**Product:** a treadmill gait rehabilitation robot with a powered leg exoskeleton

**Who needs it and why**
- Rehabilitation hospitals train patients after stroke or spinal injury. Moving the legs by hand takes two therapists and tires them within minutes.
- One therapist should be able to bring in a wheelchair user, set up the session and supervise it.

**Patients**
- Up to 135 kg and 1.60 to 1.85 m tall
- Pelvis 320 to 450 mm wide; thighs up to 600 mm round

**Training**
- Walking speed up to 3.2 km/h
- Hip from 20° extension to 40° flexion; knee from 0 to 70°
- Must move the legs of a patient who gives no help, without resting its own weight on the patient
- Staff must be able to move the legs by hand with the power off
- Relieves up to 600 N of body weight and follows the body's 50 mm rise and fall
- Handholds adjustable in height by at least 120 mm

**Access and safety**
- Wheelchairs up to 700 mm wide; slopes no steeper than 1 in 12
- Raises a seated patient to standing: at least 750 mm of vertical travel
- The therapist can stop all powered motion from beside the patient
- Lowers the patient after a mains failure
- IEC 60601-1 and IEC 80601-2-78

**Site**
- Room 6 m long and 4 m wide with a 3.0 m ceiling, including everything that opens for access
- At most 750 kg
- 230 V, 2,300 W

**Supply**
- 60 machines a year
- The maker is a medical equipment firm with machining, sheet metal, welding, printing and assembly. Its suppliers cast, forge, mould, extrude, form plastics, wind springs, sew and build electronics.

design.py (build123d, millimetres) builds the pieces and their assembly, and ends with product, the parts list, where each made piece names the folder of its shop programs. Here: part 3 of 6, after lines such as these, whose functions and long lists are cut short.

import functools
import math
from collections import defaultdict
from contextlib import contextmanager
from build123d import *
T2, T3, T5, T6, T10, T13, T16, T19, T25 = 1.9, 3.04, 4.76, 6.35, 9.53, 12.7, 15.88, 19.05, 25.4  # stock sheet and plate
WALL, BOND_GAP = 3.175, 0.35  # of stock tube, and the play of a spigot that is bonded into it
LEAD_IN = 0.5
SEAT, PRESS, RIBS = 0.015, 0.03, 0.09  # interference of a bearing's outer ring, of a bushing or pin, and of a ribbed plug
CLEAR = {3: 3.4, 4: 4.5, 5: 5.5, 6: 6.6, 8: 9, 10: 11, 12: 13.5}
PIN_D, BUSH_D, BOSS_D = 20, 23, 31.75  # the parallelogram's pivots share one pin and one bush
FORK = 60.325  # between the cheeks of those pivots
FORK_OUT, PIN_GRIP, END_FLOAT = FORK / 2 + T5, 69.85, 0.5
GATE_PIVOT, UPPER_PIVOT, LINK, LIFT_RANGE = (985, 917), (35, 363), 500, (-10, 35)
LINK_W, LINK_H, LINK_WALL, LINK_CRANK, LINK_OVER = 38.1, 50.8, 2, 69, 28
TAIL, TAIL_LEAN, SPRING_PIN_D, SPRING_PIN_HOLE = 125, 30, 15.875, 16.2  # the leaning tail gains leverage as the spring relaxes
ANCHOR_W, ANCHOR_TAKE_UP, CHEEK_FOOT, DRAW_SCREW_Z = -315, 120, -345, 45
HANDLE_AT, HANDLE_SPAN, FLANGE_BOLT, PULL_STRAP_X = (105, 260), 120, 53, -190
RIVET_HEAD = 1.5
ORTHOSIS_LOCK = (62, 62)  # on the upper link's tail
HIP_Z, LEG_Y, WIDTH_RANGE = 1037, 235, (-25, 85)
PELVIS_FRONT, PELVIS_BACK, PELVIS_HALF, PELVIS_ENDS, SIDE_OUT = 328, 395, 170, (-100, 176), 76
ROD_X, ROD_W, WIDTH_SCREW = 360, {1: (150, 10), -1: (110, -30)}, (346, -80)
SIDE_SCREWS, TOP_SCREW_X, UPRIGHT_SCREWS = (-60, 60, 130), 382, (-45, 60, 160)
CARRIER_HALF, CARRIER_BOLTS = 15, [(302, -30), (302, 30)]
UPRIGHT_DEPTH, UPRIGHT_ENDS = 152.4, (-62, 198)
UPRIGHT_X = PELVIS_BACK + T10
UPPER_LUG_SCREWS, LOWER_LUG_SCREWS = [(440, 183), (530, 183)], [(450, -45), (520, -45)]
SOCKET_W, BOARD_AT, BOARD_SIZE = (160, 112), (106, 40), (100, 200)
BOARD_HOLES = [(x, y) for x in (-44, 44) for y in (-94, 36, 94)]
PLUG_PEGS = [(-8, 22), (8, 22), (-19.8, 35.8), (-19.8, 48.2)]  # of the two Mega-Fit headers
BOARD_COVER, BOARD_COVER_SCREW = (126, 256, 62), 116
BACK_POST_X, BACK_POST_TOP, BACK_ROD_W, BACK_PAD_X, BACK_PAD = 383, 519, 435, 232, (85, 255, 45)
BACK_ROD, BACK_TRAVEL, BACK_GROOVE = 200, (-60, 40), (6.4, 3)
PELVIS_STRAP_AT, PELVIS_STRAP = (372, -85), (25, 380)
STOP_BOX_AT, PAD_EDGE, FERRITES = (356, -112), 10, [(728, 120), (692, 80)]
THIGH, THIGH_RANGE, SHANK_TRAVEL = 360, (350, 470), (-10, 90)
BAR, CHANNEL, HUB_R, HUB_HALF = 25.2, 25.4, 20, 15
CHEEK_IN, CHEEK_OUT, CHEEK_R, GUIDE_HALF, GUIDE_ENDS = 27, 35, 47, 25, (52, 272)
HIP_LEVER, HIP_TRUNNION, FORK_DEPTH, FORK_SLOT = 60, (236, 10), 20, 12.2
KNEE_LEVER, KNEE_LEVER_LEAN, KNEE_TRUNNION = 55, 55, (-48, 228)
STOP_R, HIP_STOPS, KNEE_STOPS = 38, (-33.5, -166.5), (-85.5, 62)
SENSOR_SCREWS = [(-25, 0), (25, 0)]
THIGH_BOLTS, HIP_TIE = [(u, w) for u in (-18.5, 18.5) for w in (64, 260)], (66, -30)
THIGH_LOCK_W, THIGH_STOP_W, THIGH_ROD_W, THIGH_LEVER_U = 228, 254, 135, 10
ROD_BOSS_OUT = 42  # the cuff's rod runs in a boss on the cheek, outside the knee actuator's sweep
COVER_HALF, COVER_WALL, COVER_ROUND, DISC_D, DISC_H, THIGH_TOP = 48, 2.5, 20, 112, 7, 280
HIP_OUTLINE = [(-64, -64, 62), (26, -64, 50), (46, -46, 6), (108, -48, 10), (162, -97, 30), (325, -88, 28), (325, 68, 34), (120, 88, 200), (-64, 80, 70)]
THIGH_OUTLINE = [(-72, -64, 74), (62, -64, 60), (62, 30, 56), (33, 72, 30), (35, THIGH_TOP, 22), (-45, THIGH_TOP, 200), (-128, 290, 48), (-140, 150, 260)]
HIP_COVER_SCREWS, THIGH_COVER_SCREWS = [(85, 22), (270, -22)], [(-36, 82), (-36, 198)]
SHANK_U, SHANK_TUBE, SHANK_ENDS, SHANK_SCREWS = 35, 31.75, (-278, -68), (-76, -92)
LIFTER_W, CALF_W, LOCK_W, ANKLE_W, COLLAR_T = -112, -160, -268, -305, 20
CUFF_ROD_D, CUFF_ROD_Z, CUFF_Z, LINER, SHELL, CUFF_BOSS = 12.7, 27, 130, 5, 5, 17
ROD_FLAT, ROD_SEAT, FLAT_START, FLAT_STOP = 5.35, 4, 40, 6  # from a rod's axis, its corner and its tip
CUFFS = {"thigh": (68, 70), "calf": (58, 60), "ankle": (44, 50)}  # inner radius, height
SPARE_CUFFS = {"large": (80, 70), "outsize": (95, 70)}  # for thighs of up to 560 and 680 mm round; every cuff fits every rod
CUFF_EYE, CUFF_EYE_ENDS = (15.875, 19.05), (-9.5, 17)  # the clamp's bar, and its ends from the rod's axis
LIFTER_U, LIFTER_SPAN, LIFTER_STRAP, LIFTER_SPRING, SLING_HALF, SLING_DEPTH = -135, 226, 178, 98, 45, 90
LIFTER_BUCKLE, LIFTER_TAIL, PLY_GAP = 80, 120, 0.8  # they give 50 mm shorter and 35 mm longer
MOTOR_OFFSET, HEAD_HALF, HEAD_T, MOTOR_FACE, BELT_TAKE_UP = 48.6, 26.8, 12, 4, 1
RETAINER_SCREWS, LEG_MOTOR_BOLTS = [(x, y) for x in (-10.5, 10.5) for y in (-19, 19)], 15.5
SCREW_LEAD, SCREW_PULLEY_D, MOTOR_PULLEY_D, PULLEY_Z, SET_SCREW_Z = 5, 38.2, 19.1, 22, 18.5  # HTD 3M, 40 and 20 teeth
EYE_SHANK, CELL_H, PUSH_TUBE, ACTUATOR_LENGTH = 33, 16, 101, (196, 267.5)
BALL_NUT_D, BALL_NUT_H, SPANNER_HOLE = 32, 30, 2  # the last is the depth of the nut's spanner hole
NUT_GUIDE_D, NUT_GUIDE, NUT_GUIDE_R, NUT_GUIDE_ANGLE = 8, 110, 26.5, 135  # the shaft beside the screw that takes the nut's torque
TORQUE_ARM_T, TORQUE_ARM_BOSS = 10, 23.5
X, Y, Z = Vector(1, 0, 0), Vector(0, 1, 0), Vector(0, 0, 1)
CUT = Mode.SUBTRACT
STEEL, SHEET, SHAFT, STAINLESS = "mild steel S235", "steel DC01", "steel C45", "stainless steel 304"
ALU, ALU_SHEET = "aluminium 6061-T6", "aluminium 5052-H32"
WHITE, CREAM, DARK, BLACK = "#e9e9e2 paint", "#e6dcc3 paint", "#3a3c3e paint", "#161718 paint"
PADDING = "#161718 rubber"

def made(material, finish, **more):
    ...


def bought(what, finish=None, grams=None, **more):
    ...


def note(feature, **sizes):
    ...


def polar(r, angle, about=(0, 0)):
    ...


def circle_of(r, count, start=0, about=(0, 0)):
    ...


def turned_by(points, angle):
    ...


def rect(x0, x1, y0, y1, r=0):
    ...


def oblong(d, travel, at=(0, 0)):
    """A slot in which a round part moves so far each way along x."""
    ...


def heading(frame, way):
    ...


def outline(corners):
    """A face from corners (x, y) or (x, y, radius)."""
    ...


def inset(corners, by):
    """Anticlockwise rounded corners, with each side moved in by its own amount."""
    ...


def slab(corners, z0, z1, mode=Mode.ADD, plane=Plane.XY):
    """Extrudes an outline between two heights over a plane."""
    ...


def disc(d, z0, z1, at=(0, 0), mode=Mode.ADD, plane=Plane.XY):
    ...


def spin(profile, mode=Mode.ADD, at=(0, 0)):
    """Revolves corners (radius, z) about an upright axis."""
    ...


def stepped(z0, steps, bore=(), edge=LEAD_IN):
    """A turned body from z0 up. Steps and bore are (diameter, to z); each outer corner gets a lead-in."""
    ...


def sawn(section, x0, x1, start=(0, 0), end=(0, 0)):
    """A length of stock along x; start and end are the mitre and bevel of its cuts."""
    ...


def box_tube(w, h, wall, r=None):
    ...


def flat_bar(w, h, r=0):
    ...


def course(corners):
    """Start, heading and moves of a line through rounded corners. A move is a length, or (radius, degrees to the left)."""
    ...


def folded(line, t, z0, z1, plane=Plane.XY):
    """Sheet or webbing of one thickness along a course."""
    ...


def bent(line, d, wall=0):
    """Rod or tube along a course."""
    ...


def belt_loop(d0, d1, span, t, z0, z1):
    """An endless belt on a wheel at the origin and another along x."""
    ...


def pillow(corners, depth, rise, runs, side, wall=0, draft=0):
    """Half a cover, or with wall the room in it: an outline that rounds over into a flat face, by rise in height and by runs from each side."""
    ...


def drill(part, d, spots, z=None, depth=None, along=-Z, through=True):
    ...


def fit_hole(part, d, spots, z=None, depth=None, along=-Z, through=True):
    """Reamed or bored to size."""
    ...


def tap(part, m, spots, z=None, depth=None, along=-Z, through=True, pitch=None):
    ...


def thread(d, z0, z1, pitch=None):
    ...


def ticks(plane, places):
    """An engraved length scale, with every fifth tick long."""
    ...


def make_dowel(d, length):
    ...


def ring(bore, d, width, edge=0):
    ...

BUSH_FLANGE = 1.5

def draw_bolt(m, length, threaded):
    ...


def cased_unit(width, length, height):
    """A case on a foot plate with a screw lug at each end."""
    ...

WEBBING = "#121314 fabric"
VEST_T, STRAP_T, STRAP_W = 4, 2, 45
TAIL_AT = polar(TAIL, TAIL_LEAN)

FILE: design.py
# ---------------------------------------------------------------- parallelogram; each link is measured from its rear pivot
LINK_TUBE = box_tube(LINK_H, LINK_W, LINK_WALL, 4)


@made(STEEL, CREAM)
def make_lower_link():
    with BuildPart() as p:
        sawn(LINK_TUBE, -LINK - LINK_OVER, LINK_OVER)
        drill(p, 32, [(0, 0), (-LINK, 0)], LINK_W / 2, LINK_W)
        drill(p, 9, [(PULL_STRAP_X, 0)], -LINK_W / 2, LINK_WALL, Z)
    return p.part


@made(STEEL, CREAM)
def make_upper_link():
    with BuildPart() as p:
        sawn(LINK_TUBE, LINK_CRANK - LINK, LINK_OVER, start=(-22.5, 0))
    return p.part


@made(STEEL, CREAM)
def make_link_nose():
    with BuildPart() as p:
        sawn(LINK_TUBE, -LINK_OVER, LINK_CRANK * math.sqrt(2), end=(22.5, 0))
        drill(p, 32, [(0, 0)], LINK_W / 2, LINK_W)
    return p.part


@made(STEEL, CREAM)
def make_link_tail():
    top = LINK_CRANK + 19
    with BuildPart() as p:
        slab([(-26, -26, 25), (26, -26, 25), (75, 42, 12), (130, 42, 18), (130, top, 18), (-42, top, 6), (-42, 45, 10)], 0, T5)
        disc(32, 0, T5, mode=CUT)
        drill(p, SPRING_PIN_HOLE, [TAIL_AT], T5)
        drill(p, 8.5, [ORTHOSIS_LOCK], T5)
    return p.part


BOSS = FORK - 2 * BUSH_FLANGE - END_FLOAT


@made(STEEL, CREAM)
def make_link_boss():
    return ring(BUSH_D, BOSS_D, BOSS, LEAD_IN)


@made(SHAFT, "zinc steel")
def make_spring_pin():
    with BuildPart() as p:
        stepped(-3, [(22, 0), (SPRING_PIN_D, PIN_GRIP + 1)])
        tap(p, 6, [(0, 0)], PIN_GRIP + 1, 12, through=False)
    return p.part


ANCHOR_HALF = DRAW_SCREW_Z + 10
DRAW_SCREWS = [(0, -DRAW_SCREW_Z), (0, DRAW_SCREW_Z)]


@made(SHAFT, "zinc steel")
def make_anchor_pin():
    with BuildPart() as p:
        stepped(-ANCHOR_HALF, [(SPRING_PIN_D, ANCHOR_HALF)])
        tap(p, 8, [(0, -SPRING_PIN_D / 2, z) for _, z in DRAW_SCREWS], depth=SPRING_PIN_D, along=Y)
    return p.part


@made(STEEL, DARK)
def make_anchor_bridge():
    with BuildPart() as p:
        slab(rect(-20, 20, -ANCHOR_HALF - 2, ANCHOR_HALF + 2, 8), 0, T10)
        drill(p, CLEAR[8], DRAW_SCREWS, T10)
    return p.part


@bought("fully threaded socket head draw bolt M8 x 170, class 8.8", "zinc steel", 60)
def make_balance_screw():  # two of them stretch the spring and trim the balance
    return draw_bolt(8, 170, 170)


@bought("large washer 6.4 x 24 x 2", "zinc steel", 6)
def make_end_washer():
    return ring(6.4, 24, 2)


BALANCE_COIL = {"wire": 9, "outer": 57, "active_coils": 52, "free_length": 571}  # 2,250 N on the level tail carry 48 kg, within 5% up to 25 degrees and within 10% at the top
HOOK_OVER = (SPRING_PIN_D + BALANCE_COIL["wire"]) / 2 + 0.1  # from a pin's axis to the middle of the wire that hooks over it
BALANCE_SPRING = UPPER_PIVOT[1] + TAIL_AT[1] - ANCHOR_W + 2 * HOOK_OVER


@made("spring steel", "blackened steel")
def make_balance_spring():
    wire = BALANCE_COIL["wire"] / 2
    r = BALANCE_COIL["outer"] / 2 - wire
    with BuildPart() as p:
        spin(rect(r - wire, r + wire, 2 * r - wire, BALANCE_SPRING - 2 * r + wire))
        with Locations((0, 0, r), (0, 0, BALANCE_SPRING - r)):
            Torus(r, wire, rotation=(90, 0, 0))
        disc(4 * r, 0, BALANCE_SPRING, mode=Mode.INTERSECT)  # the fitted length ends at the middle of each hook's wire
    return p.part


@made("fabric", WEBBING)
def make_pull_strap():
    with BuildPart() as p:
        slab([(-10, -545, 3), (10, -545, 3), (17, -250), (17, 16, 3), (-17, 16, 3), (-17, -250)], 0, STRAP_T)
        drill(p, CLEAR[6], [(0, 0)], STRAP_T)
    return p.part


@bought("steel blind rivet nut M6, flat head, as set", "zinc steel", 4)
def make_rivet_nut():
    with BuildPart() as p:
        stepped(-11, [(9, 0), (13, RIVET_HEAD)], edge=0)
        tap(p, 6, [(0, 0)], RIVET_HEAD, 11 + RIVET_HEAD)
    return p.part


# ---------------------------------------------------------------- pelvis unit
LOWER_FRONT = (GATE_PIVOT[0] - LINK, GATE_PIVOT[1] - HIP_Z)
UPPER_FRONT = (LOWER_FRONT[0] + UPPER_PIVOT[0], LOWER_FRONT[1] + UPPER_PIVOT[1])
SIDE_T = 12
SIDE_Y = SIDE_OUT - SIDE_T / 2
BACK_POST_SCREWS = [(BACK_POST_X - 4, -11), (BACK_POST_X - 4, 11)]
LOOM_TIE = (32, -113)  # from a board's middle
LOOM_W, LOOM_X = 60, 432  # where the trunk's wires pass from the upright to the boards


@made(ALU, BLACK)
def make_pelvis_upright():
    middle = UPRIGHT_X + UPRIGHT_DEPTH / 2
    with BuildPart() as p:
        sawn(box_tube(UPRIGHT_DEPTH, FORK, T10, T10), *UPRIGHT_ENDS)
        for side in (-1, 1):
            tap(p, 8, [(w, middle - x) for x, w in UPPER_LUG_SCREWS + LOWER_LUG_SCREWS], side * FORK / 2, T10, Z * -side)
        tap(p, 8, [(w, UPRIGHT_DEPTH / 2, 0) for w in UPRIGHT_SCREWS], depth=T10, along=-Y)
        tap(p, 25, [(w, -UPRIGHT_DEPTH / 2, 0) for w in SOCKET_W], depth=T10, along=Y, pitch=1.5)
        drill(p, 24, [(LOOM_W, middle - LOOM_X)], FORK / 2, FORK)
    return p.part


@made(STAINLESS, "stainless steel")
def make_upper_lug():
    with BuildPart() as p:
        slab([(408, 168, 4), (545, 168, 4), (545, 264, 16), (392, 260, 10), (392, 216, 4), (408, 208, 4)], 0, T5)
        fit_hole(p, PIN_D, [UPPER_FRONT], T5)
        drill(p, CLEAR[8], UPPER_LUG_SCREWS, T5)
    return p.part


@made(STEEL, BLACK)
def make_lower_lug():
    x, w = LOWER_FRONT
    with BuildPart() as p:
        slab([(x - 22, w - 22, 18), (x + 22, w - 22, 18), (x + 52, -50, 8), (x + 52, -30, 5), (x - 52, -30, 5), (x - 52, -50, 8)], 0, T5)
        fit_hole(p, PIN_D, [LOWER_FRONT], T5)
        drill(p, CLEAR[8], LOWER_LUG_SCREWS, T5)
    return p.part


@made(ALU, BLACK)
def make_pelvis_back():
    with BuildPart() as p:
        slab(rect(-PELVIS_HALF, PELVIS_HALF, *PELVIS_ENDS, 5), 0, T10)
        drill(p, CLEAR[8], [(0, w) for w in UPRIGHT_SCREWS], T10)
        for side in (-1, 1):
            y, w = side * BOARD_AT[0], BOARD_AT[1]
            drill(p, CLEAR[6], [(side * SIDE_Y, at) for at in SIDE_SCREWS], T10)
            tap(p, 3, [(y + a, w + b) for a, b in BOARD_HOLES], T10)
            tap(p, 4, [(y, w - BOARD_COVER_SCREW), (y, w + BOARD_COVER_SCREW), (y + side * LOOM_TIE[0], w + LOOM_TIE[1])], T10)
    return p.part


@made(ALU, "black anodised aluminium")
def make_pelvis_side():
    with BuildPart() as p:
        slab([(PELVIS_FRONT, PELVIS_ENDS[0], 15), (PELVIS_BACK, PELVIS_ENDS[0]), (PELVIS_BACK, PELVIS_ENDS[1]), (PELVIS_FRONT, PELVIS_ENDS[1])], -SIDE_T / 2, SIDE_T / 2)
        fit_hole(p, BUSH_D, [(ROD_X, w) for w in ROD_W[1] + ROD_W[-1]], SIDE_T / 2, SIDE_T)
        fit_hole(p, 14, [WIDTH_SCREW], SIDE_T / 2, SIDE_T)
        tap(p, 6, [(PELVIS_BACK, w, 0) for w in SIDE_SCREWS], depth=13, along=-X, through=False)
        tap(p, 6, [(TOP_SCREW_X, PELVIS_ENDS[1], 0)], depth=13, along=-Y, through=False)
    return p.part


@made(ALU, "#70767a paint")
def make_pelvis_top():
    with BuildPart() as p:
        slab(rect(PELVIS_FRONT, UPRIGHT_X - 0.5, -PELVIS_HALF, PELVIS_HALF, 6), 0, T10)
        drill(p, CLEAR[6], [(TOP_SCREW_X, -SIDE_Y), (TOP_SCREW_X, SIDE_Y)], T10)
        drill(p, CLEAR[8], BACK_POST_SCREWS, T10)
        tap(p, 4, [(STOP_BOX_AT[0], STOP_BOX_AT[1] + side * 32) for side in (-1, 1)], T10)
    return p.part


STOP_BUTTON = "emergency stop button in its box, two break contacts 24 V"


@bought(STOP_BUTTON, "#40161a plastic", 110)
def make_stop_button_box():
    return cased_unit(48, 50, 72)


@bought(STOP_BUTTON, "#b3202a plastic", 15)
def make_stop_button():
    with BuildPart() as p:
        spin([(0, 0), (8, 0), (8, 12), (13, 12), (13, 22, 4), (0, 22)])
    return p.part


BACK_POST, BACK_ROD_D = 41.275, 25.4
BACK_POST_FOOT = PELVIS_ENDS[1] + T10
BACK_POST_RECESS, RECESS_FLOOR = rect(BACK_ROD_W - BACK_POST_FOOT - 45, BACK_POST_TOP - BACK_POST_FOOT - 5, -16, 16, 7), BACK_POST / 2 - 10  # at the top of its rear face


@made(ALU, CREAM)
def make_back_post():
    rod = BACK_ROD_W - BACK_POST_FOOT
    with BuildPart() as p:
        sawn(flat_bar(BACK_POST, 44.45, 3), 0, BACK_POST_TOP - BACK_POST_FOOT)
        slab(BACK_POST_RECESS, RECESS_FLOOR, BACK_POST, CUT, Plane.XZ)
        drill(p, BACK_ROD_D + 0.1, [(rod, BACK_POST / 2, 0)], depth=BACK_POST / 2 + RECESS_FLOOR, along=-Y)
        tap(p, 6, [(rod, 0)], -44.45 / 2, 11, Z)
        tap(p, 8, [(0, BACK_POST_X - x, y) for x, y in BACK_POST_SCREWS], depth=18, along=X, through=False)
    return p.part

BACK_GROOVE_PLANE, BACK_GROOVE_FLOOR = Plane((0, 0, 0), Z, X), BACK_ROD_D / 2 - BACK_GROOVE[1]
BACK_GROOVE_PLAN = oblong(BACK_GROOVE[0], (BACK_TRAVEL[1] - BACK_TRAVEL[0]) / 2, (BACK_PAD_X - BACK_POST_X - sum(BACK_TRAVEL) / 2, 0))


@made(ALU, "aluminium")
def make_back_rod():
    with BuildPart() as p:
        stepped(-BACK_ROD, [(BACK_ROD_D, 0)], edge=1)
        tap(p, 8, [(0, 0)], 0, 18, through=False)
        slab(BACK_GROOVE_PLAN, BACK_GROOVE_FLOOR, BACK_ROD_D, CUT, BACK_GROOVE_PLANE)  # the clamp lever's stud stands in it, so the pad cannot turn
    return p.part


BACK_PAD_PLAN = rect(-BACK_PAD[0] / 2, BACK_PAD[0] / 2, -BACK_PAD[1] / 2, BACK_PAD[1] / 2, 16)


@made(ALU, BLACK)
def make_back_pad_plate():
    with BuildPart() as p:
        slab(BACK_PAD_PLAN, 0, T5)
        drill(p, CLEAR[8], [(0, 0)], T5)
    return p.part


@made("foam", PADDING)
def make_back_pad():
    with BuildPart() as p:
        slab(BACK_PAD_PLAN, 0, BACK_PAD[2])
        disc(20, 0, 6, mode=CUT)  # over the screw's head
        note("blank", shape=p.part)
        fillet(p.edges().group_by(Axis.Z)[-1], PAD_EDGE)
    return p.part


@made("foam", PADDING)
def make_hip_pad():
    with BuildPart() as p:
        disc(84, 0, 17)
        note("blank", shape=p.part)
        fillet(p.edges().group_by(Axis.Z)[-1], PAD_EDGE)
    return p.part


ROD_SOCKET = 20
CARRIER_IN = LEG_Y - CARRIER_HALF
WIDTH_ROD = ROD_SOCKET + CARRIER_IN + SIDE_OUT + WIDTH_RANGE[1]
NUT_SCREWS = circle_of(17, 2, 90, WIDTH_SCREW)


@bought("hard-chromed guide shaft 20 h7 x 401, both ends tapped M6", "chrome", 980, material=SHAFT)
def make_width_rod():
    with BuildPart() as p:
        stepped(0, [(PIN_D - 0.02, WIDTH_ROD)])
        tap(p, 6, [(0, 0)], WIDTH_ROD, 14, through=False)
        tap(p, 6, [(0, 0)], 0, 14, Z, False)
    return p.part


def hip_carrier(side):
    rods, inner = [(ROD_X, w) for w in ROD_W[side]], -side * CARRIER_HALF
    with BuildPart() as p:
        slab([(288, -45, 4), (PELVIS_FRONT, -45, 7), (PELVIS_FRONT, -104, 8), (384, -104, 8), (384, 188, 6), (PELVIS_FRONT, 188, 6), (PELVIS_FRONT, 45, 7), (288, 45, 4)], -CARRIER_HALF, CARRIER_HALF)
        slab(rect(338, 374, ROD_W[side][1] + 22, ROD_W[side][0] - 22, 10), inner, side * 9, CUT)
        fit_hole(p, PIN_D, rods, inner, ROD_SOCKET, Z * side, False)
        drill(p, CLEAR[6], rods, -inner, 2 * CARRIER_HALF - ROD_SOCKET, Z * -side)
        drill(p, 8.4, CARRIER_BOLTS, inner, 2 * CARRIER_HALF, Z * side)
        drill(p, 13, [WIDTH_SCREW], inner, 2 * CARRIER_HALF, Z * side)
        drill(p, CLEAR[4], NUT_SCREWS, inner, 2 * CARRIER_HALF, Z * side)
        tap(p, 6, [PELVIS_STRAP_AT], inner, 15, Z * side, False)
    return p.part


@made(ALU, "aluminium")
def make_left_hip_carrier():
    return hip_carrier(1)


@made(ALU, "aluminium")
def make_right_hip_carrier():
    return hip_carrier(-1)


WIDTH_SET, WIDTH_LEAD, HANDWHEEL_Y = "right and left hand lead screw Tr12 x 3 with two long flange nuts, M4 inserts", 3, 342
WIDTH_JOURNAL, WIDTH_FLAT = 8, 3.5  # under the thread's 8.5 root, so that the nut passes over it


@bought(WIDTH_SET, "steel", 480)
def make_width_screw():
    groove = SIDE_OUT - SIDE_T - 0.05
    with BuildPart() as p:
        stepped(-HANDWHEEL_Y - 18, [(WIDTH_JOURNAL, -HANDWHEEL_Y), (12, -groove), (9, 1.15 - groove), (12, groove - 1.15), (9, groove), (12, CARRIER_IN)], edge=0)
        slab(rect(WIDTH_FLAT, 6, -6, 6), -HANDWHEEL_Y - 18, -HANDWHEEL_Y - 2, CUT)
    return p.part


@bought(WIDTH_SET, "black plastic", 50)
def make_width_nut():
    length = CARRIER_IN - SIDE_OUT + WIDTH_RANGE[0]
    with BuildPart() as p:
        slab(rect(-13, 13, -23, 23, 10), 0, 6)
        disc(22, 0, length)
        disc(12.1, 0, length, mode=CUT)
        tap(p, 4, circle_of(17, 2, 90), 6)
    return p.part


@bought("wrapped PTFE-lined bronze bush 12 x 14 x 12", "bronze", 4, material="phosphor bronze")
def make_width_bush():
    return ring(12.05, 14, SIDE_T, 0.2)


@bought("DIN6799 9")
def make_width_clip():
    with BuildPart() as p:
        stepped(0, [(18.5, 1.1)], [(9, 1.1)], 0)
        slab([(0, -3), (10, -5), (10, 5), (0, 3)], 0, 1.1, CUT)
    return p.part


@bought("three-spoke phenolic handwheel 100 mm, bore 8", "black plastic", 110)
def make_handwheel():
    with BuildPart() as p:
        with Locations((0, 0, 34)):
            Torus(43, 7)
        disc(26, 0, 37)
        for angle in (60, 180, 300):
            slab(turned_by(rect(0, 42, -5, 5), angle), 31, 37)
        disc(WIDTH_JOURNAL, 0, 37, mode=CUT)
        tap(p, 5, [(13, 0, 7)], depth=10, along=-X)
    return p.part


BOARD_LIFT, LAMINATE = 8, 1.6


@made("FR4", "green plastic")
def make_leg_board():
    with BuildPart() as p:
        slab(rect(-BOARD_SIZE[0] / 2, BOARD_SIZE[0] / 2, -BOARD_SIZE[1] / 2, BOARD_SIZE[1] / 2), 0, LAMINATE)
        drill(p, 3.2, BOARD_HOLES, LAMINATE)
        drill(p, 3, PLUG_PEGS, LAMINATE)
    return p.part


@bought("hexagon spacer M3 x 8, male and female", "brass", 2)
def make_board_spacer():
    with BuildPart() as p:
        slab(circle_of(3.17, 6), 0, BOARD_LIFT)
        disc(3, -6, 0)
        thread(3, 0, -6)
        tap(p, 3, [(0, 0)], BOARD_LIFT, 5.5, through=False)
    return p.part


@made("PA12", BLACK)
def make_board_cover():
    (w, h), deep = (size / 2 for size in BOARD_COVER[:2]), BOARD_COVER[2]
    screws = [(0, -BOARD_COVER_SCREW), (0, BOARD_COVER_SCREW)]
    with BuildPart() as p:
        add(pillow(rect(-w, w, -h, h, 14), deep, 10, [10] * 4, 1))
        add(pillow(rect(-w, w, -h, h, 14), deep, 10, [10] * 4, 1, COVER_WALL), mode=CUT)
        for x, y in screws:
            edge = math.copysign(h - 1, y)
            slab(rect(-9, 9, *sorted((y - math.copysign(8, y), edge))), 0, deep - 6)
            slab(rect(-6, 6, *sorted((y - math.copysign(5.5, y), 2 * edge)), 5), 4, deep, CUT)
        for y in range(-80, 81, 16):
            slab(rect(-30, 30, y - 1.5, y + 1.5, 1.5), deep - 4, deep + 1, CUT)  # vents
        slab(rect(-w - 1, w + 1, LOOM_W - BOARD_AT[1] - 10, LOOM_W - BOARD_AT[1] + 10), 0, 38, CUT)  # ways for the looms
        for x in (-LOOM_TIE[0], LOOM_TIE[0]):
            slab(rect(x - 9, x + 9, -h - 1, 5 - h), 0, 38, CUT)
        drill(p, CLEAR[4], screws, 4)
    return p.part


# ---------------------------------------------------------------- leg actuator, the same at hips and knees
MOTOR_AT = (-MOTOR_OFFSET, 0)
LEG_MOTOR_SCREWS = circle_of(LEG_MOTOR_BOLTS, 3, 0, MOTOR_AT)
MOTOR_SLOTS = [oblong(18.1, BELT_TAKE_UP, MOTOR_AT), *(oblong(4.8, BELT_TAKE_UP, at) for at in LEG_MOTOR_SCREWS)]  # the motor slides in them to tension the belt
NUT_GUIDES = {out: polar(NUT_GUIDE_R, out * NUT_GUIDE_ANGLE) for out in (1, -1)}  # a seat for the left leg and one for the right


@made(ALU, "aluminium")
def make_actuator_head():
    with BuildPart() as p:
        slab([(20, -HEAD_HALF, 4), (20, HEAD_HALF, 4), (-30, HEAD_HALF, 20), (-71, 18, 16), (-71, -18, 16), (-30, -HEAD_HALF, 20)], -HEAD_T, HEAD_T)
        slab(rect(-80, -27, -40, 40), -HEAD_T, MOTOR_FACE, CUT)
        disc(54, -HEAD_T, MOTOR_FACE, MOTOR_AT, CUT)
        fit_hole(p, 30 - SEAT, [(0, 0)], HEAD_T, 14, through=False)
        fit_hole(p, NUT_GUIDE_D - PRESS, NUT_GUIDES.values(), HEAD_T, 2 * HEAD_T)
        drill(p, 24, [(0, 0)], -HEAD_T, 10, Z)
        for slot in MOTOR_SLOTS:
            slab(slot, MOTOR_FACE, HEAD_T, CUT)
        tap(p, 4, RETAINER_SCREWS, HEAD_T, 9, through=False)
        for side in (-1, 1):
            fit_hole(p, 10, [(0, side * HEAD_HALF, 0)], depth=9, along=Y * -side, through=False)
    return p.part


@made(STAINLESS, "stainless steel")
def make_bearing_retainer():
    with BuildPart() as p:
        slab(rect(-19, 19, -25, 25, 5), 0, T3)
        disc(25, 0, T3, mode=CUT)
        drill(p, CLEAR[4], RETAINER_SCREWS, T3)
    return p.part


THRUST_BEARING = "double-row angular-contact ball bearing 3200-2RS, 10 x 30 x 14"


@bought(THRUST_BEARING, "steel", 15)
def make_screw_bearing_inner():
    return ring(10, 17, 14)


@bought(THRUST_BEARING, "steel", 36)
def make_screw_bearing_outer():
    return ring(17.1, 30, 14)


LEG_SCREW = "ball screw 16 x 5, 173 long, with threaded nut and wipers"


@bought(LEG_SCREW, "steel", 210)
def make_ball_screw():
    with BuildPart() as p:
        stepped(-132, [(16, -2), (10, 41)])
        thread(10, 32, 41, 0.75)
    return p.part


@bought(LEG_SCREW, "steel", 140)
def make_ball_nut():
    with BuildPart() as p:
        stepped(-12, [(26, 0), (BALL_NUT_D, BALL_NUT_H)], [(16.1, BALL_NUT_H)])
        thread(26, 0, -12, 1.5)
        drill(p, 4.1, [(-BALL_NUT_D / 2, 0, BALL_NUT_H - TORQUE_ARM_T / 2)], depth=SPANNER_HOLE, along=X, through=False)
    return p.part


@made(ALU, "aluminium")
def make_torque_arm():
    """Keyed to the ball nut by a set screw in its spanner hole. It slides on the guide, so load cell and rod end bear no torque."""
    r, lug, half = BALL_NUT_D / 2 + 2.5, 7.5, TORQUE_ARM_T / 2
    with BuildPart() as p:
        disc(2 * r, -half, half)
        slab([(-lug, 0), (lug, 0), (lug, NUT_GUIDE_R + lug, lug), (-lug, NUT_GUIDE_R + lug, lug)], -half, half)
        slab(rect(-TORQUE_ARM_BOSS, 0, -5, 5, 2), -half, half)
        fillet([edge for edge in p.edges().filter_by(Axis.Z) if edge.center().X < r - 1 and math.isclose(edge.center().length, r)], 4)
        fit_hole(p, BALL_NUT_D + 0.05, [(0, 0)], half, TORQUE_ARM_T)
        fit_hole(p, 10, [(0, NUT_GUIDE_R)], half, TORQUE_ARM_T)
        tap(p, 4, [(-TORQUE_ARM_BOSS, 0, 0)], depth=8, along=X)
    return p.part


@bought("hardened and ground guide shaft 8 h6 x 110", "steel", 43, material="bearing steel 100Cr6")
def make_nut_guide():
    return make_dowel(NUT_GUIDE_D, NUT_GUIDE)


@bought("wrapped PTFE-lined bronze bush 8 x 10 x 10", "bronze", 2, material="phosphor bronze")
def make_nut_guide_bush():
    return ring(NUT_GUIDE_D + 0.08, 10, TORQUE_ARM_T, 0.3)


@made(ALU, "aluminium")
def make_push_tube():
    with BuildPart() as p:
        stepped(0, [(24, PUSH_TUBE - 26), (31, PUSH_TUBE)])
        drill(p, 18, [(0, 0)], PUSH_TUBE, PUSH_TUBE - 10, through=False)
        tap(p, 26, [(0, 0)], PUSH_TUBE, 15, through=False, pitch=1.5)
        tap(p, 8, [(0, 0)], 0, 10, Z)
    return p.part


@bought("in-line load cell 3 kN, M8", "stainless steel", 50)
def make_load_cell():
    with BuildPart() as p:
        stepped(0, [(24, CELL_H), (8, CELL_H + 10)])
        thread(8, CELL_H, CELL_H + 10)
        tap(p, 8, [(0, 0)], 0, 11, Z, False)
    return p.part


@bought("male rod end ISO 12240-4 series K, 8 mm lined eye, M8, with lock nut", "steel", 38)
def make_rod_end():
    with BuildPart() as p:
        disc(24, -4.5, 4.5, plane=Plane.XZ)
        disc(10.4, -6, 6, plane=Plane.XZ)
        stepped(8, [(8, EYE_SHANK - 4), (13, EYE_SHANK), (8, EYE_SHANK + 9)], edge=0)
        disc(8.04, -6, 6, mode=CUT, plane=Plane.XZ)
        thread(8, EYE_SHANK, EYE_SHANK + 9)
    return p.part


def small_pulley(d, bore, hub):
    with BuildPart() as p:
        stepped(HEAD_T + 3 * (bore < 10), [(16, 15.5), (hub, PULLEY_Z), (d + 3, PULLEY_Z + 1), (d, PULLEY_Z + 11), (d + 3, PULLEY_Z + 12)], [(bore, PULLEY_Z + 12)], 0)
        tap(p, 4, [(0, hub / 2, SET_SCREW_Z)], depth=(hub - bore) / 2 + 1, along=-Y)
    return p.part


@bought("toothed pulley HTD 3M, 40 teeth, bore 10", "aluminium", 42)
def make_screw_pulley():
    return small_pulley(SCREW_PULLEY_D, 10, 22)


@bought("toothed pulley HTD 3M, 20 teeth, bore 8", "aluminium", 12)
def make_motor_pulley():
    return small_pulley(MOTOR_PULLEY_D, 8, 19)


@bought("toothed belt HTD 3M, 189 long, 9 wide", "black rubber", 5, material="rubber")
def make_actuator_belt():
    with BuildPart() as p:
        belt_loop(MOTOR_PULLEY_D, SCREW_PULLEY_D, MOTOR_OFFSET, 1.2, PULLEY_Z + 1.5, PULLEY_Z + 10.5)
    return p.part


HIP_MOTOR, HIP_MOTOR_SIZE = "brushed DC servo motor 24 V 200 W 5680 rpm 0.4 N m with encoder", (50, 108)
KNEE_MOTOR, KNEE_MOTOR_SIZE = "brushed DC servo motor 24 V 150 W 6930 rpm 0.2 N m with encoder", (40, 71)
ENCODER_H = 16


def leg_motor(d, length):
    with BuildPart() as p:
        stepped(-length - ENCODER_H, [(32, -length), (d, 0), (17.98, 2)])
        disc(8.1, -length + 5, 2, mode=CUT)
        disc(0.6 * d + 1, -length + 12, -12, mode=CUT)
        tap(p, 4, circle_of(LEG_MOTOR_BOLTS, 3), 0, 8, through=False)
    return p.part


def leg_rotor(d, length):
    with BuildPart() as p:
        stepped(-length + 5, [(8, -length + 13), (0.6 * d, -13), (8, 30)])
    return p.part


@bought(HIP_MOTOR, "black paint", 900)
def make_hip_motor():
    return leg_motor(*HIP_MOTOR_SIZE)


@bought(HIP_MOTOR, "steel", 230)
def make_hip_rotor():
    return leg_rotor(*HIP_MOTOR_SIZE)


@bought(KNEE_MOTOR, "black paint", 400)
def make_knee_motor():
    return leg_motor(*KNEE_MOTOR_SIZE)


@bought(KNEE_MOTOR, "steel", 110)
def make_knee_rotor():
    return leg_rotor(*KNEE_MOTOR_SIZE)


# ---------------------------------------------------------------- leg links
def joint_eye(side):
    """The round end of a cheek, with the boss for the joint's bearing."""
    disc(54, side * HUB_HALF, side * CHEEK_IN)
    disc(36, 0, side * CHEEK_OUT, mode=CUT)


def cheek_holes(p, side, stops, trunnion, cover_screws):
    fit_hole(p, 42 - SEAT, [(0, 0)], side * HUB_HALF, 12, Z * side, False)
    fit_hole(p, 8 - PRESS, [trunnion, *(polar(STOP_R, a) for a in stops)], side * CHEEK_IN, CHEEK_OUT - CHEEK_IN, Z * side)
    tap(p, 3, SENSOR_SCREWS, side * CHEEK_OUT, 5, Z * -side, False)
    tap(p, 4, cover_screws, side * CHEEK_OUT, CHEEK_OUT - CHEEK_IN, Z * -side)


def hip_cheek(side):
    with BuildPart() as p:
        slab([(-CHEEK_R, -CHEEK_R, 46), (30, -CHEEK_R, 30), (42, -40, 10), (316, -40, 4), (316, 42, 4), (-CHEEK_R, CHEEK_R, 45)], side * CHEEK_IN, side * CHEEK_OUT)
        slab(rect(110, 205, -16, 20, 17), 0, side * CHEEK_OUT, CUT)
        slab(rect(289, 315, -39, 41, 4), side * CARRIER_HALF, side * CHEEK_IN)
        slab(rect(HIP_TIE[0] - 12, HIP_TIE[0] + 12, HIP_TIE[1] - 9, HIP_TIE[1] + 9, 5), 0, side * CHEEK_IN)
        joint_eye(side)
        cheek_holes(p, side, HIP_STOPS, HIP_TRUNNION, HIP_COVER_SCREWS)
        if side > 0:
            drill(p, 8.4, CARRIER_BOLTS, CHEEK_OUT, CHEEK_OUT - CARRIER_HALF)
            drill(p, 14, CARRIER_BOLTS, CHEEK_OUT, 8, through=False)
            drill(p, CLEAR[5], [HIP_TIE], CHEEK_OUT)
            drill(p, 9.5, [HIP_TIE], CHEEK_OUT, 20, through=False)
        else:
            tap(p, 8, CARRIER_BOLTS, -CARRIER_HALF, CHEEK_OUT - CARRIER_HALF)
            tap(p, 5, [HIP_TIE], 0, 12, through=False)
    return p.part


@made(ALU, "aluminium")
def make_hip_cheek():
    return hip_cheek(-1)


@made(ALU, "aluminium")
def make_hip_cheek_cap():
    return hip_cheek(1)


THIGH_LOCK_Z = 6.5


def thigh_cheek(side):
    """Two cheeks close round the thigh bar, the knee's bearings and its actuator."""
    (u, w), (low, top) = KNEE_TRUNNION, GUIDE_ENDS
    with BuildPart() as p:
        slab([(-CHEEK_R, -CHEEK_R, 46), (CHEEK_R, -CHEEK_R, 46), (CHEEK_R, 22, 30), (GUIDE_HALF, 48, 8), (GUIDE_HALF, top, 4), (-GUIDE_HALF, top, 4), (-GUIDE_HALF, w + 24, 8), (u - 14, w + 12, 12), (u - 14, w - 14, 12),
              (-GUIDE_HALF, w - 70, 20), (-GUIDE_HALF, 112, 20), (-CHEEK_R, 90, 20)], side * CHEEK_IN, side * CHEEK_OUT)
        slab(rect(-GUIDE_HALF, GUIDE_HALF, low, top, 4), 0, side * CHEEK_IN)
        slab(rect(-GUIDE_HALF, GUIDE_HALF - 5, THIGH_ROD_W - 11, THIGH_ROD_W + 11, 3), side * CHEEK_OUT, side * ROD_BOSS_OUT)
        slab(rect(-CHANNEL / 2, CHANNEL / 2, low, top), 0, side * CHANNEL / 2, CUT)
        for w0, w1 in ((62, 118), (152, 240)):
            slab(rect(-12, 12, w0, w1, 8), side * 17, side * CHEEK_OUT, CUT)
        joint_eye(side)
        cheek_holes(p, side, KNEE_STOPS, KNEE_TRUNNION, THIGH_COVER_SCREWS)
        drill(p, CUFF_ROD_D + 0.1, [(GUIDE_HALF, THIGH_ROD_W, side * CUFF_ROD_Z)], depth=2 * GUIDE_HALF, along=-X)
        tap(p, 6, [(THIGH_LEVER_U, THIGH_ROD_W)], side * ROD_BOSS_OUT, 10, Z * -side)
        if side > 0:
            drill(p, CLEAR[5], THIGH_BOLTS, CHEEK_OUT)
            drill(p, 9.5, THIGH_BOLTS, CHEEK_OUT, 20, through=False)
            tap(p, 6, [(GUIDE_HALF, THIGH_LOCK_W, THIGH_LOCK_Z)], depth=GUIDE_HALF - CHANNEL / 2, along=-X)
        else:
            tap(p, 5, THIGH_BOLTS, 0, 12, through=False)
            fit_hole(p, 8 - PRESS, [(0, THIGH_STOP_W)], -CHEEK_OUT, CHEEK_OUT - CHANNEL / 2, Z)
    return p.part


@made(ALU, "aluminium")
def make_thigh_cheek():
    return thigh_cheek(-1)


@made(ALU, "aluminium")
def make_thigh_cheek_cap():
    return thigh_cheek(1)


def lever_corners(lever):
    return [(HUB_R, 10, 15), (11, 24, 8), (11, lever + 11, 10.9), (-11, lever + 11, 10.9), (-11, 24, 8), (-HUB_R, 10, 15)]


def hub_and_fork(p, lever):
    """The hub between the joint's bearings, and the fork for the rod end."""
    disc(26, -HUB_HALF, HUB_HALF)
    slab(rect(-20, 20, lever - FORK_DEPTH, lever + FORK_DEPTH), -FORK_SLOT / 2, FORK_SLOT / 2, CUT)
    fit_hole(p, PIN_D, [(0, 0)], HUB_HALF, 2 * HUB_HALF)
    fit_hole(p, 8 - PRESS, [(0, lever)], BAR / 2, BAR)


@made("aluminium 7075-T6", "aluminium")
def make_thigh_bar():
    half, end = BAR / 2, -290
    with BuildPart() as p:
        slab([(-half, end, 2), (half, end, 2), (half, -26, 10), (HUB_R, -12, 15), *lever_corners(HIP_LEVER), (-HUB_R, -12, 15), (-half, -26, 10)], -half, half)
        slab(rect(-4.1, 4.1, THIGH_STOP_W - THIGH_RANGE[1] - 4, THIGH_STOP_W - THIGH_RANGE[0] + 4, 4.1), -half, 4 - half, CUT)  # for the stop pin
        hub_and_fork(p, HIP_LEVER)
        ticks(Plane.XY.offset(half), [THIGH_TOP - length for length in range(THIGH_RANGE[0], THIGH_RANGE[1] + 1, 10)])
    return p.part


@made("aluminium 7075-T6", "aluminium")
def make_knee_link():
    """Drawn with its lever along y; the stub goes into the shank tube."""
    half = BAR / 2
    stub = [(SHANK_U - half, -51, 10), (SHANK_U - half, -110, 2), (SHANK_U + half, -110, 2), (SHANK_U + half, -38, 20)]
    with BuildPart() as p:
        slab([*lever_corners(KNEE_LEVER), (-HUB_R, -18, 10), *turned_by(stub, -KNEE_LEVER_LEAN), (7, -25, 10), (HUB_R, -12, 15)], -half, half)
        hub_and_fork(p, KNEE_LEVER)
        tap(p, 6, turned_by([(SHANK_U, w) for w in SHANK_SCREWS], -KNEE_LEVER_LEAN), half, BAR)
    return p.part


SHAFT_HALF = 32


@made(SHAFT, "steel")
def make_joint_shaft():
    with BuildPart() as p:
        stepped(-SHAFT_HALF, [(PIN_D + 0.01, -HUB_HALF), (PIN_D + 0.05, HUB_HALF), (PIN_D + 0.01, SHAFT_HALF)])
        fit_hole(p, 6.03, [(0, 0)], SHAFT_HALF, 10, through=False)
    return p.part


ANGLE_SENSOR = "absolute magnetic joint encoder 5 V, analogue output, 6 mm shaft"


@bought(ANGLE_SENSOR, "black plastic", 22)
def make_joint_encoder():
    with BuildPart() as p:
        slab(rect(-30, 30, -9, 9, 8), 0, 2)
        disc(38, 0, 10)
        disc(6.1, 0, 7, mode=CUT)
        drill(p, CLEAR[3], SENSOR_SCREWS, 2)
    return p.part


@bought(ANGLE_SENSOR, "steel", 4)
def make_joint_encoder_shaft():
    with BuildPart() as p:
        stepped(-11, [(6, 7)], edge=0.3)
    return p.part


@bought("hardened dowel pin ISO 8734, 8 x 70", "steel", 28, material="bearing steel 100Cr6")
def make_stop_pin():
    return make_dowel(8, 2 * CHEEK_OUT)


@bought("urethane buffer sleeve 8 x 14 x 24", "#c9822a rubber", 3, material="TPU")
def make_stop_buffer():
    return ring(7.8, 14, 24)


@bought("urethane buffer sleeve 16 x 22 x 16", "black rubber", 4, material="TPU")
def make_swing_buffer():
    return ring(15.6, 22, 16)


@made("aluminium 6063-T6", "aluminium")
def make_shank_tube():
    with BuildPart() as p:
        sawn(box_tube(SHANK_TUBE, SHANK_TUBE, WALL, WALL), *SHANK_ENDS)
        drill(p, CLEAR[6], [(w, 0) for w in (*SHANK_SCREWS, LOCK_W)], SHANK_TUBE / 2, SHANK_TUBE)
        drill(p, 6.1, [(LOCK_W, -SHANK_TUBE / 2, 0)], depth=WALL, along=Y)
    return p.part


CLAMP_HALF, CLAMP_OUT = 24, 42


def shank_clamp(out):
    hole = SHANK_TUBE / 2 + 0.15
    with BuildPart() as p:
        slab(rect(-CLAMP_HALF, CLAMP_HALF, -21, out, 5), -COLLAR_T / 2, COLLAR_T / 2)
        slab(rect(-hole, hole, -hole, hole, 3), -COLLAR_T, COLLAR_T, CUT)
        if out == CLAMP_OUT:
            drill(p, CUFF_ROD_D + 0.1, [(CLAMP_HALF, CUFF_ROD_Z, 0)], depth=2 * CLAMP_HALF, along=-X)
        tap(p, 6, [(0, out, 0)], depth=10, along=-Y)
        tap(p, 6, [(CLAMP_HALF, 0, 0)], depth=CLAMP_HALF - hole, along=-X)
    return p.part


@made(ALU, "aluminium")
def make_rod_clamp():
    return shank_clamp(CLAMP_OUT)


@made(ALU, "aluminium")
def make_length_clamp():
    return shank_clamp(25)


@made(ALU, "aluminium")
def make_shank_bar():
    """Slides in the shank tube; its head holds the ankle cuff's rod. The origin is level with that rod."""
    half, stop = BAR / 2, LOCK_W - ANKLE_W
    with BuildPart() as p:
        slab([(-half, -12, 3), (CLAMP_OUT, -12, 5), (CLAMP_OUT, 10, 5), (half, 10, 6.5), (half, 180, 2), (-half, 180, 2)], -half, half)
        for side in (-1, 1):
            slab(rect(-3.2, 3.2, stop + SHANK_TRAVEL[0] - 3, stop + SHANK_TRAVEL[1] + 3, 3.2), side * half, side * (half - 5.5), CUT)  # for the stop screw
        drill(p, CUFF_ROD_D + 0.1, [(CUFF_ROD_Z, 0)], half, BAR)
        tap(p, 6, [(CLAMP_OUT, 0, 0)], depth=10, along=-X)
        ticks(Plane.XY.offset(half), [SHANK_ENDS[0] - ANKLE_W + out for out in range(SHANK_TRAVEL[0], SHANK_TRAVEL[1] + 1, 10)])
    return p.part


# ---------------------------------------------------------------- leg covers
def leg_cover(p, corners, screws, side, outer):
    """Half a shell, screwed to the cheek under it; the outer one has the round boss over the joint's encoder."""
    runs = [COVER_ROUND] * len(corners)
    for wall, mode in ((0, Mode.ADD), (COVER_WALL, CUT)):
        add(pillow(corners, COVER_HALF, COVER_ROUND, runs, side, wall), mode=mode)
        if outer:
            r, top = DISC_D / 2 - wall, side * (COVER_HALF + DISC_H - wall)
            spin([(0, side * 20), (r, side * 20), (r, top, 9 - wall), (0, top)], mode)
    for at in screws:
        disc(14, side * CHEEK_OUT, side * (COVER_HALF - 1), at)
        disc(9, side * (CHEEK_OUT + 4), side * (COVER_HALF + 1), at, CUT)
        disc(CLEAR[4], 0, side * COVER_HALF, at, CUT)


@functools.cache
def hip_cover(side, outer):
    with BuildPart() as p:
        leg_cover(p, HIP_OUTLINE, HIP_COVER_SCREWS, side, outer)
        slab([(0, 0), polar(110, -155), polar(130, -100), polar(75, -47)], -14.5, 14.5, CUT)  # the thigh bar swings here
        slab(rect(310, 335, -53, 53), -CARRIER_HALF - 1, CARRIER_HALF + 1, CUT)
        if outer:
            spin([(0, side * (COVER_HALF + DISC_H - 1)), (22, side * (COVER_HALF + DISC_H - 1)), (26, side * (COVER_HALF + DISC_H + 1)), (0, side * (COVER_HALF + DISC_H + 1))], CUT)  # marks the hip's axis
        else:
            slab(rect(300, 335, 42, 70), 0, side * 31, CUT)  # ways for the loom
            slab(rect(-70, -30, 36, 62), 0, side * 40, CUT)
    return p.part


@functools.cache
def thigh_cover(side, outer):
    with BuildPart() as p:
        leg_cover(p, THIGH_OUTLINE, THIGH_COVER_SCREWS, side, outer)
        slab([(0, 0), polar(90, -80), polar(130, -20), polar(90, 48)], -17.5, 17.5, CUT)  # the knee link swings here
        slab(rect(-14, 14, GUIDE_ENDS[1], 300), -14, 14, CUT)
        slab(rect(25, 40, THIGH_LOCK_W - 5, THIGH_LOCK_W + 5), -THIGH_LOCK_Z - 5, THIGH_LOCK_Z + 5, CUT)
        if outer:
            disc(CUFF_ROD_D + 2, 20, 40, (THIGH_ROD_W, side * CUFF_ROD_Z), CUT, Plane.YZ)
            disc(14, side * 30, side * 60, (THIGH_LEVER_U, THIGH_ROD_W), CUT)
            outside, inside = (outline(inset(THIGH_OUTLINE, [by] * len(THIGH_OUTLINE))) for by in (0.2, COVER_WALL - 0.2))
            slab(((outside - inside) & outline(rect(-109.6, -86.4, 262, 295))).face(), side, side * -22)  # keeps the loom off the pulley
        else:
            slab(rect(-110, -86, 262, 295), 0, side * 42, CUT)  # way for the loom
    return p.part


@made("PA12", WHITE)
def make_left_outer_hip_cover():
    return hip_cover(1, True)


@made("PA12", WHITE)
def make_left_inner_hip_cover():
    return hip_cover(-1, False)


@made("PA12", WHITE)
def make_right_outer_hip_cover():
    return mirror(hip_cover(1, True), Plane.XY)


@made("PA12", WHITE)
def make_right_inner_hip_cover():
    return mirror(hip_cover(-1, False), Plane.XY)


@made("PA12", WHITE)
def make_left_outer_thigh_cover():
    return thigh_cover(1, True)


@made("PA12", WHITE)
def make_left_inner_thigh_cover():
    return thigh_cover(-1, False)


@made("PA12", WHITE)
def make_right_outer_thigh_cover():
    return mirror(thigh_cover(1, True), Plane.XY)


@made("PA12", WHITE)
def make_right_inner_thigh_cover():
    return mirror(thigh_cover(-1, False), Plane.XY)


# ---------------------------------------------------------------- cuffs and foot lifters
def angle_rod(along, across):
    """The clamp screws bear on flats, so the rod slides but cannot turn. The shoulder at each tip stops a slackened screw."""
    with BuildPart() as p:
        bent(course([(-along, 0), (0, 0, 26), (0, -across)]), CUFF_ROD_D)
        for up, way, length in ((Y, X, along), (X, Y, across)):
            flat = {"corners": rect(FLAT_STOP - length, -FLAT_START, -12, 12), "plane": Plane((0, 0, 0), way, up)}
            slab(z0=ROD_FLAT, z1=CUFF_ROD_D, mode=CUT, **flat)
            note("flats", floor=ROD_FLAT, **flat)
    return p.part


@made("alloy steel 42CrMo4", "chrome")
def make_thigh_cuff_rod():
    return angle_rod(165, 196)


@made("alloy steel 42CrMo4", "chrome")
def make_shank_cuff_rod():
    return angle_rod(180, 182)


@made("alloy steel 42CrMo4", "chrome")
def make_lifter_rod():
    """The clamp lever's stud enters one of the seats, so the rod cannot turn."""
    with BuildPart() as p:
        bent(course([(-205, 0), (0, 0, 26), (0, -LIFTER_SPAN)]), CUFF_ROD_D)
        drill(p, 6.2, [(LIFTER_U - SHANK_U + 20 * k, CUFF_ROD_D / 2, 0) for k in range(-1, 3)], depth=CUFF_ROD_D / 2 - ROD_SEAT, along=-Y, through=False)
    return p.part


@bought("push-on end cap 22 mm for 12.7 rod", "black rubber", 4, material="rubber")
def make_rod_cap():  # keeps the lifter straps on
    with BuildPart() as p:
        stepped(-12, [(22, 3)], edge=1.5)
        disc(CUFF_ROD_D - 0.4, -12, 0, mode=CUT)
    return p.part


def cuff_shell(r, height):
    """The rod passes through the boss and through the steel eye in its pocket."""
    boss, (floor, end) = r + CUFF_BOSS, CUFF_EYE_ENDS
    w, h = (size / 2 + 0.15 for size in CUFF_EYE)
    with BuildPart() as p:
        disc(2 * (r + LINER + SHELL), -height / 2, height / 2)
        slab(rect(r - 10, boss + end, -15, 15, 5), -20, 20, plane=Plane.XZ)
        disc(2 * (r + LINER), -height, height, mode=CUT)
        split(bisect_by=Plane.YZ)
        disc(CUFF_ROD_D + 0.3, -60, 60, (boss, 0), CUT, Plane.XZ)
        slab(rect(-w, w, -h, h), boss + floor, boss + end, CUT, Plane.YZ)
    return p.part


@made(STAINLESS, "stainless steel")
def make_cuff_eye():
    """Its set screw squeezes the rod against the eye itself, so the plastic bears none of the clamp's force."""
    floor, end = CUFF_EYE_ENDS
    with BuildPart() as p:
        sawn(flat_bar(*CUFF_EYE), floor, end)
        drill(p, CUFF_ROD_D + 0.1, [(0, CUFF_EYE[0] / 2, 0)], depth=CUFF_EYE[0], along=-Y)
        tap(p, 6, [(end, 0, 0)], depth=end - ROD_FLAT, along=-X)
    return p.part


def cuff_band(r, t, height, start, sweep_angle):
    with BuildPart() as p:
        folded((polar(r + t / 2, start), start + 90, [(r + t / 2, sweep_angle)]), t, -height / 2, height / 2)
    return p.part


def cuff_liner(r, height):
    return cuff_band(r, LINER, height, -90, 180)


def cuff_strap(r, height):
    return cuff_band(r + LINER + SHELL, STRAP_T, height - 10, 25, 310)


@made("PA12", BLACK)
def make_thigh_cuff_shell():
    return cuff_shell(*CUFFS["thigh"])


@made("foam", PADDING)
def make_thigh_cuff_liner():
    return cuff_liner(*CUFFS["thigh"])


@made("fabric", WEBBING)
def make_thigh_cuff_strap():
    return cuff_strap(*CUFFS["thigh"])


@made("PA12", BLACK)
def make_calf_cuff_shell():
    return cuff_shell(*CUFFS["calf"])


@made("foam", PADDING)
def make_calf_cuff_liner():
    return cuff_liner(*CUFFS["calf"])


@made("fabric", WEBBING)
def make_calf_cuff_strap():
    return cuff_strap(*CUFFS["calf"])


@made("PA12", BLACK)
def make_ankle_cuff_shell():
    return cuff_shell(*CUFFS["ankle"])


@made("foam", PADDING)
def make_ankle_cuff_liner():
    return cuff_liner(*CUFFS["ankle"])


@made("fabric", WEBBING)
def make_ankle_cuff_strap():
    return cuff_strap(*CUFFS["ankle"])


@made("PA12", BLACK)
def make_large_cuff_shell():
    return cuff_shell(*SPARE_CUFFS["large"])


@made("foam", PADDING)
def make_large_cuff_liner():
    return cuff_liner(*SPARE_CUFFS["large"])


@made("fabric", WEBBING)
def make_large_cuff_strap():
    return cuff_strap(*SPARE_CUFFS["large"])


@made("PA12", BLACK)
def make_outsize_cuff_shell():
    return cuff_shell(*SPARE_CUFFS["outsize"])


@made("foam", PADDING)
def make_outsize_cuff_liner():
    return cuff_liner(*SPARE_CUFFS["outsize"])


@made("fabric", WEBBING)
def make_outsize_cuff_strap():
    return cuff_strap(*SPARE_CUFFS["outsize"])


@made("fabric", WEBBING)
def make_lifter_strap():
    """Runs over the lifter rod and back through its buckle; the tail sets the toe lift."""
    r, close, bend = (CUFF_ROD_D + STRAP_T) / 2, 15, 20
    lean = math.radians(close)
    slant = (r * (1 + math.cos(lean)) - bend * (1 - math.cos(lean)) - STRAP_T - PLY_GAP) / math.sin(lean)
    with BuildPart() as p:
        folded(((r, -LIFTER_STRAP - 12), 90, [LIFTER_STRAP + 12, (r, 180 + close), slant, (bend, -close), LIFTER_TAIL]), STRAP_T, -10, 10)
        drill(p, CLEAR[4], [(r + STRAP_T / 2, -LIFTER_STRAP, 0)], depth=STRAP_T, along=-X)
    return p.part


@bought("cam buckle clip for 20 mm webbing", "blackened steel", 18)
def make_lifter_buckle():
    plies = STRAP_T + PLY_GAP / 2
    with BuildPart() as p:
        slab(rect(-14, 14, -13, 13, 4), -5, 7)
        slab(rect(-10, 10, -15, 15), -plies, plies, CUT)
        slab(rect(-8, 8, -3, 7, 2), 0, 7, CUT)
    return p.part


@bought("stainless extension spring 1.6 x 16 with screwed-in end lugs M4, 98 between them", "stainless steel", 38)
def make_lifter_spring():  # its coils are a plain cylinder
    face, lug = STRAP_T / 2, 13
    with BuildPart() as p:
        stepped(lug - LIFTER_SPRING, [(16, -lug)], edge=1)
        slab(rect(-5, 5, -lug - 3, 6, 3), face, face + 4, plane=Plane.YZ)
        slab(rect(-5, 5, -LIFTER_SPRING - 6, lug + 3 - LIFTER_SPRING, 3), -face, -face - 4, plane=Plane.XZ)
        tap(p, 4, [(face, 0, 0)], depth=4, along=X)
        tap(p, 4, [(0, face, -LIFTER_SPRING)], depth=4, along=Y)
    return p.part


@made("fabric", WEBBING)
def make_forefoot_sling():
    with BuildPart() as p:
        folded(course([(-SLING_HALF, 10), (-SLING_HALF, -SLING_DEPTH, 30), (SLING_HALF, -SLING_DEPTH, 30), (SLING_HALF, 10)]), STRAP_T, -25, 25, Plane.YZ)
        for side in (-1, 1):
            drill(p, CLEAR[4], [(0, side * (SLING_HALF + STRAP_T / 2), 0)], depth=STRAP_T, along=Y * -side)
    return p.part


# ---------------------------------------------------------------- where each copy goes, in the order of assembly
SIDEWAYS, FACING, STANDING, OVER = Plane.XZ.location, Plane.YZ.location, Rot(0, -90, 0), Rot(180, 0, 0)
PLACES, BODIES, AT = defaultdict(list), defaultdict(list), {}
ORDER, JOINS, JOINTS, STOPS, LOOPS, COUPLES, SPRINGS, DRIVES, TOOLS, BESIDE = ([] for _ in range(10))
_steps = [ORDER]


def aim(point, way, across=None):
    return Plane(origin=point, x_dir=across, z_dir=way).location

def fit(make, body, *places, way=None, travel=None, path=None, same_step=False, in_place=None, **joins):
    """Adds copies to a body and to the order. They come from their own +z unless a way is given; joins are kind=copies."""
    title, names = make if isinstance(make, str) else make.title, []
    for place in places:
        PLACES[title].append(place)
        name = f"{title}-{len(PLACES[title])}"
        AT[name] = place
        BODIES[body].append(name)
        step = {"in_place": in_place} if in_place else {"from": [round(v, 6) + 0 for v in (way or heading(place, Z))], "travel": travel or 80}
        step = {"path": [list(move) for move in path]} if path else step
        if same_step or names and not in_place and step["from"] == _steps[-1][-1]["from"]:
            _steps[-1][-1]["put"].append(name)
        else:
            _steps[-1].append({"put": [name], **step})
        JOINS.extend([name, other, kind] for kind, others in joins.items() for other in ([others] if isinstance(others, str) else others))
        names.append(name)
    return names if len(names) > 1 else names[0]


@contextmanager
def group(name, way, travel=300):
    """What is built aside and then fitted as one."""
    _steps.append([])
    yield
    steps = _steps.pop()
    _steps[-1] += [{"group": name, "steps": steps}, {"put": ["@" + name], "from": list(way), "travel": travel}]
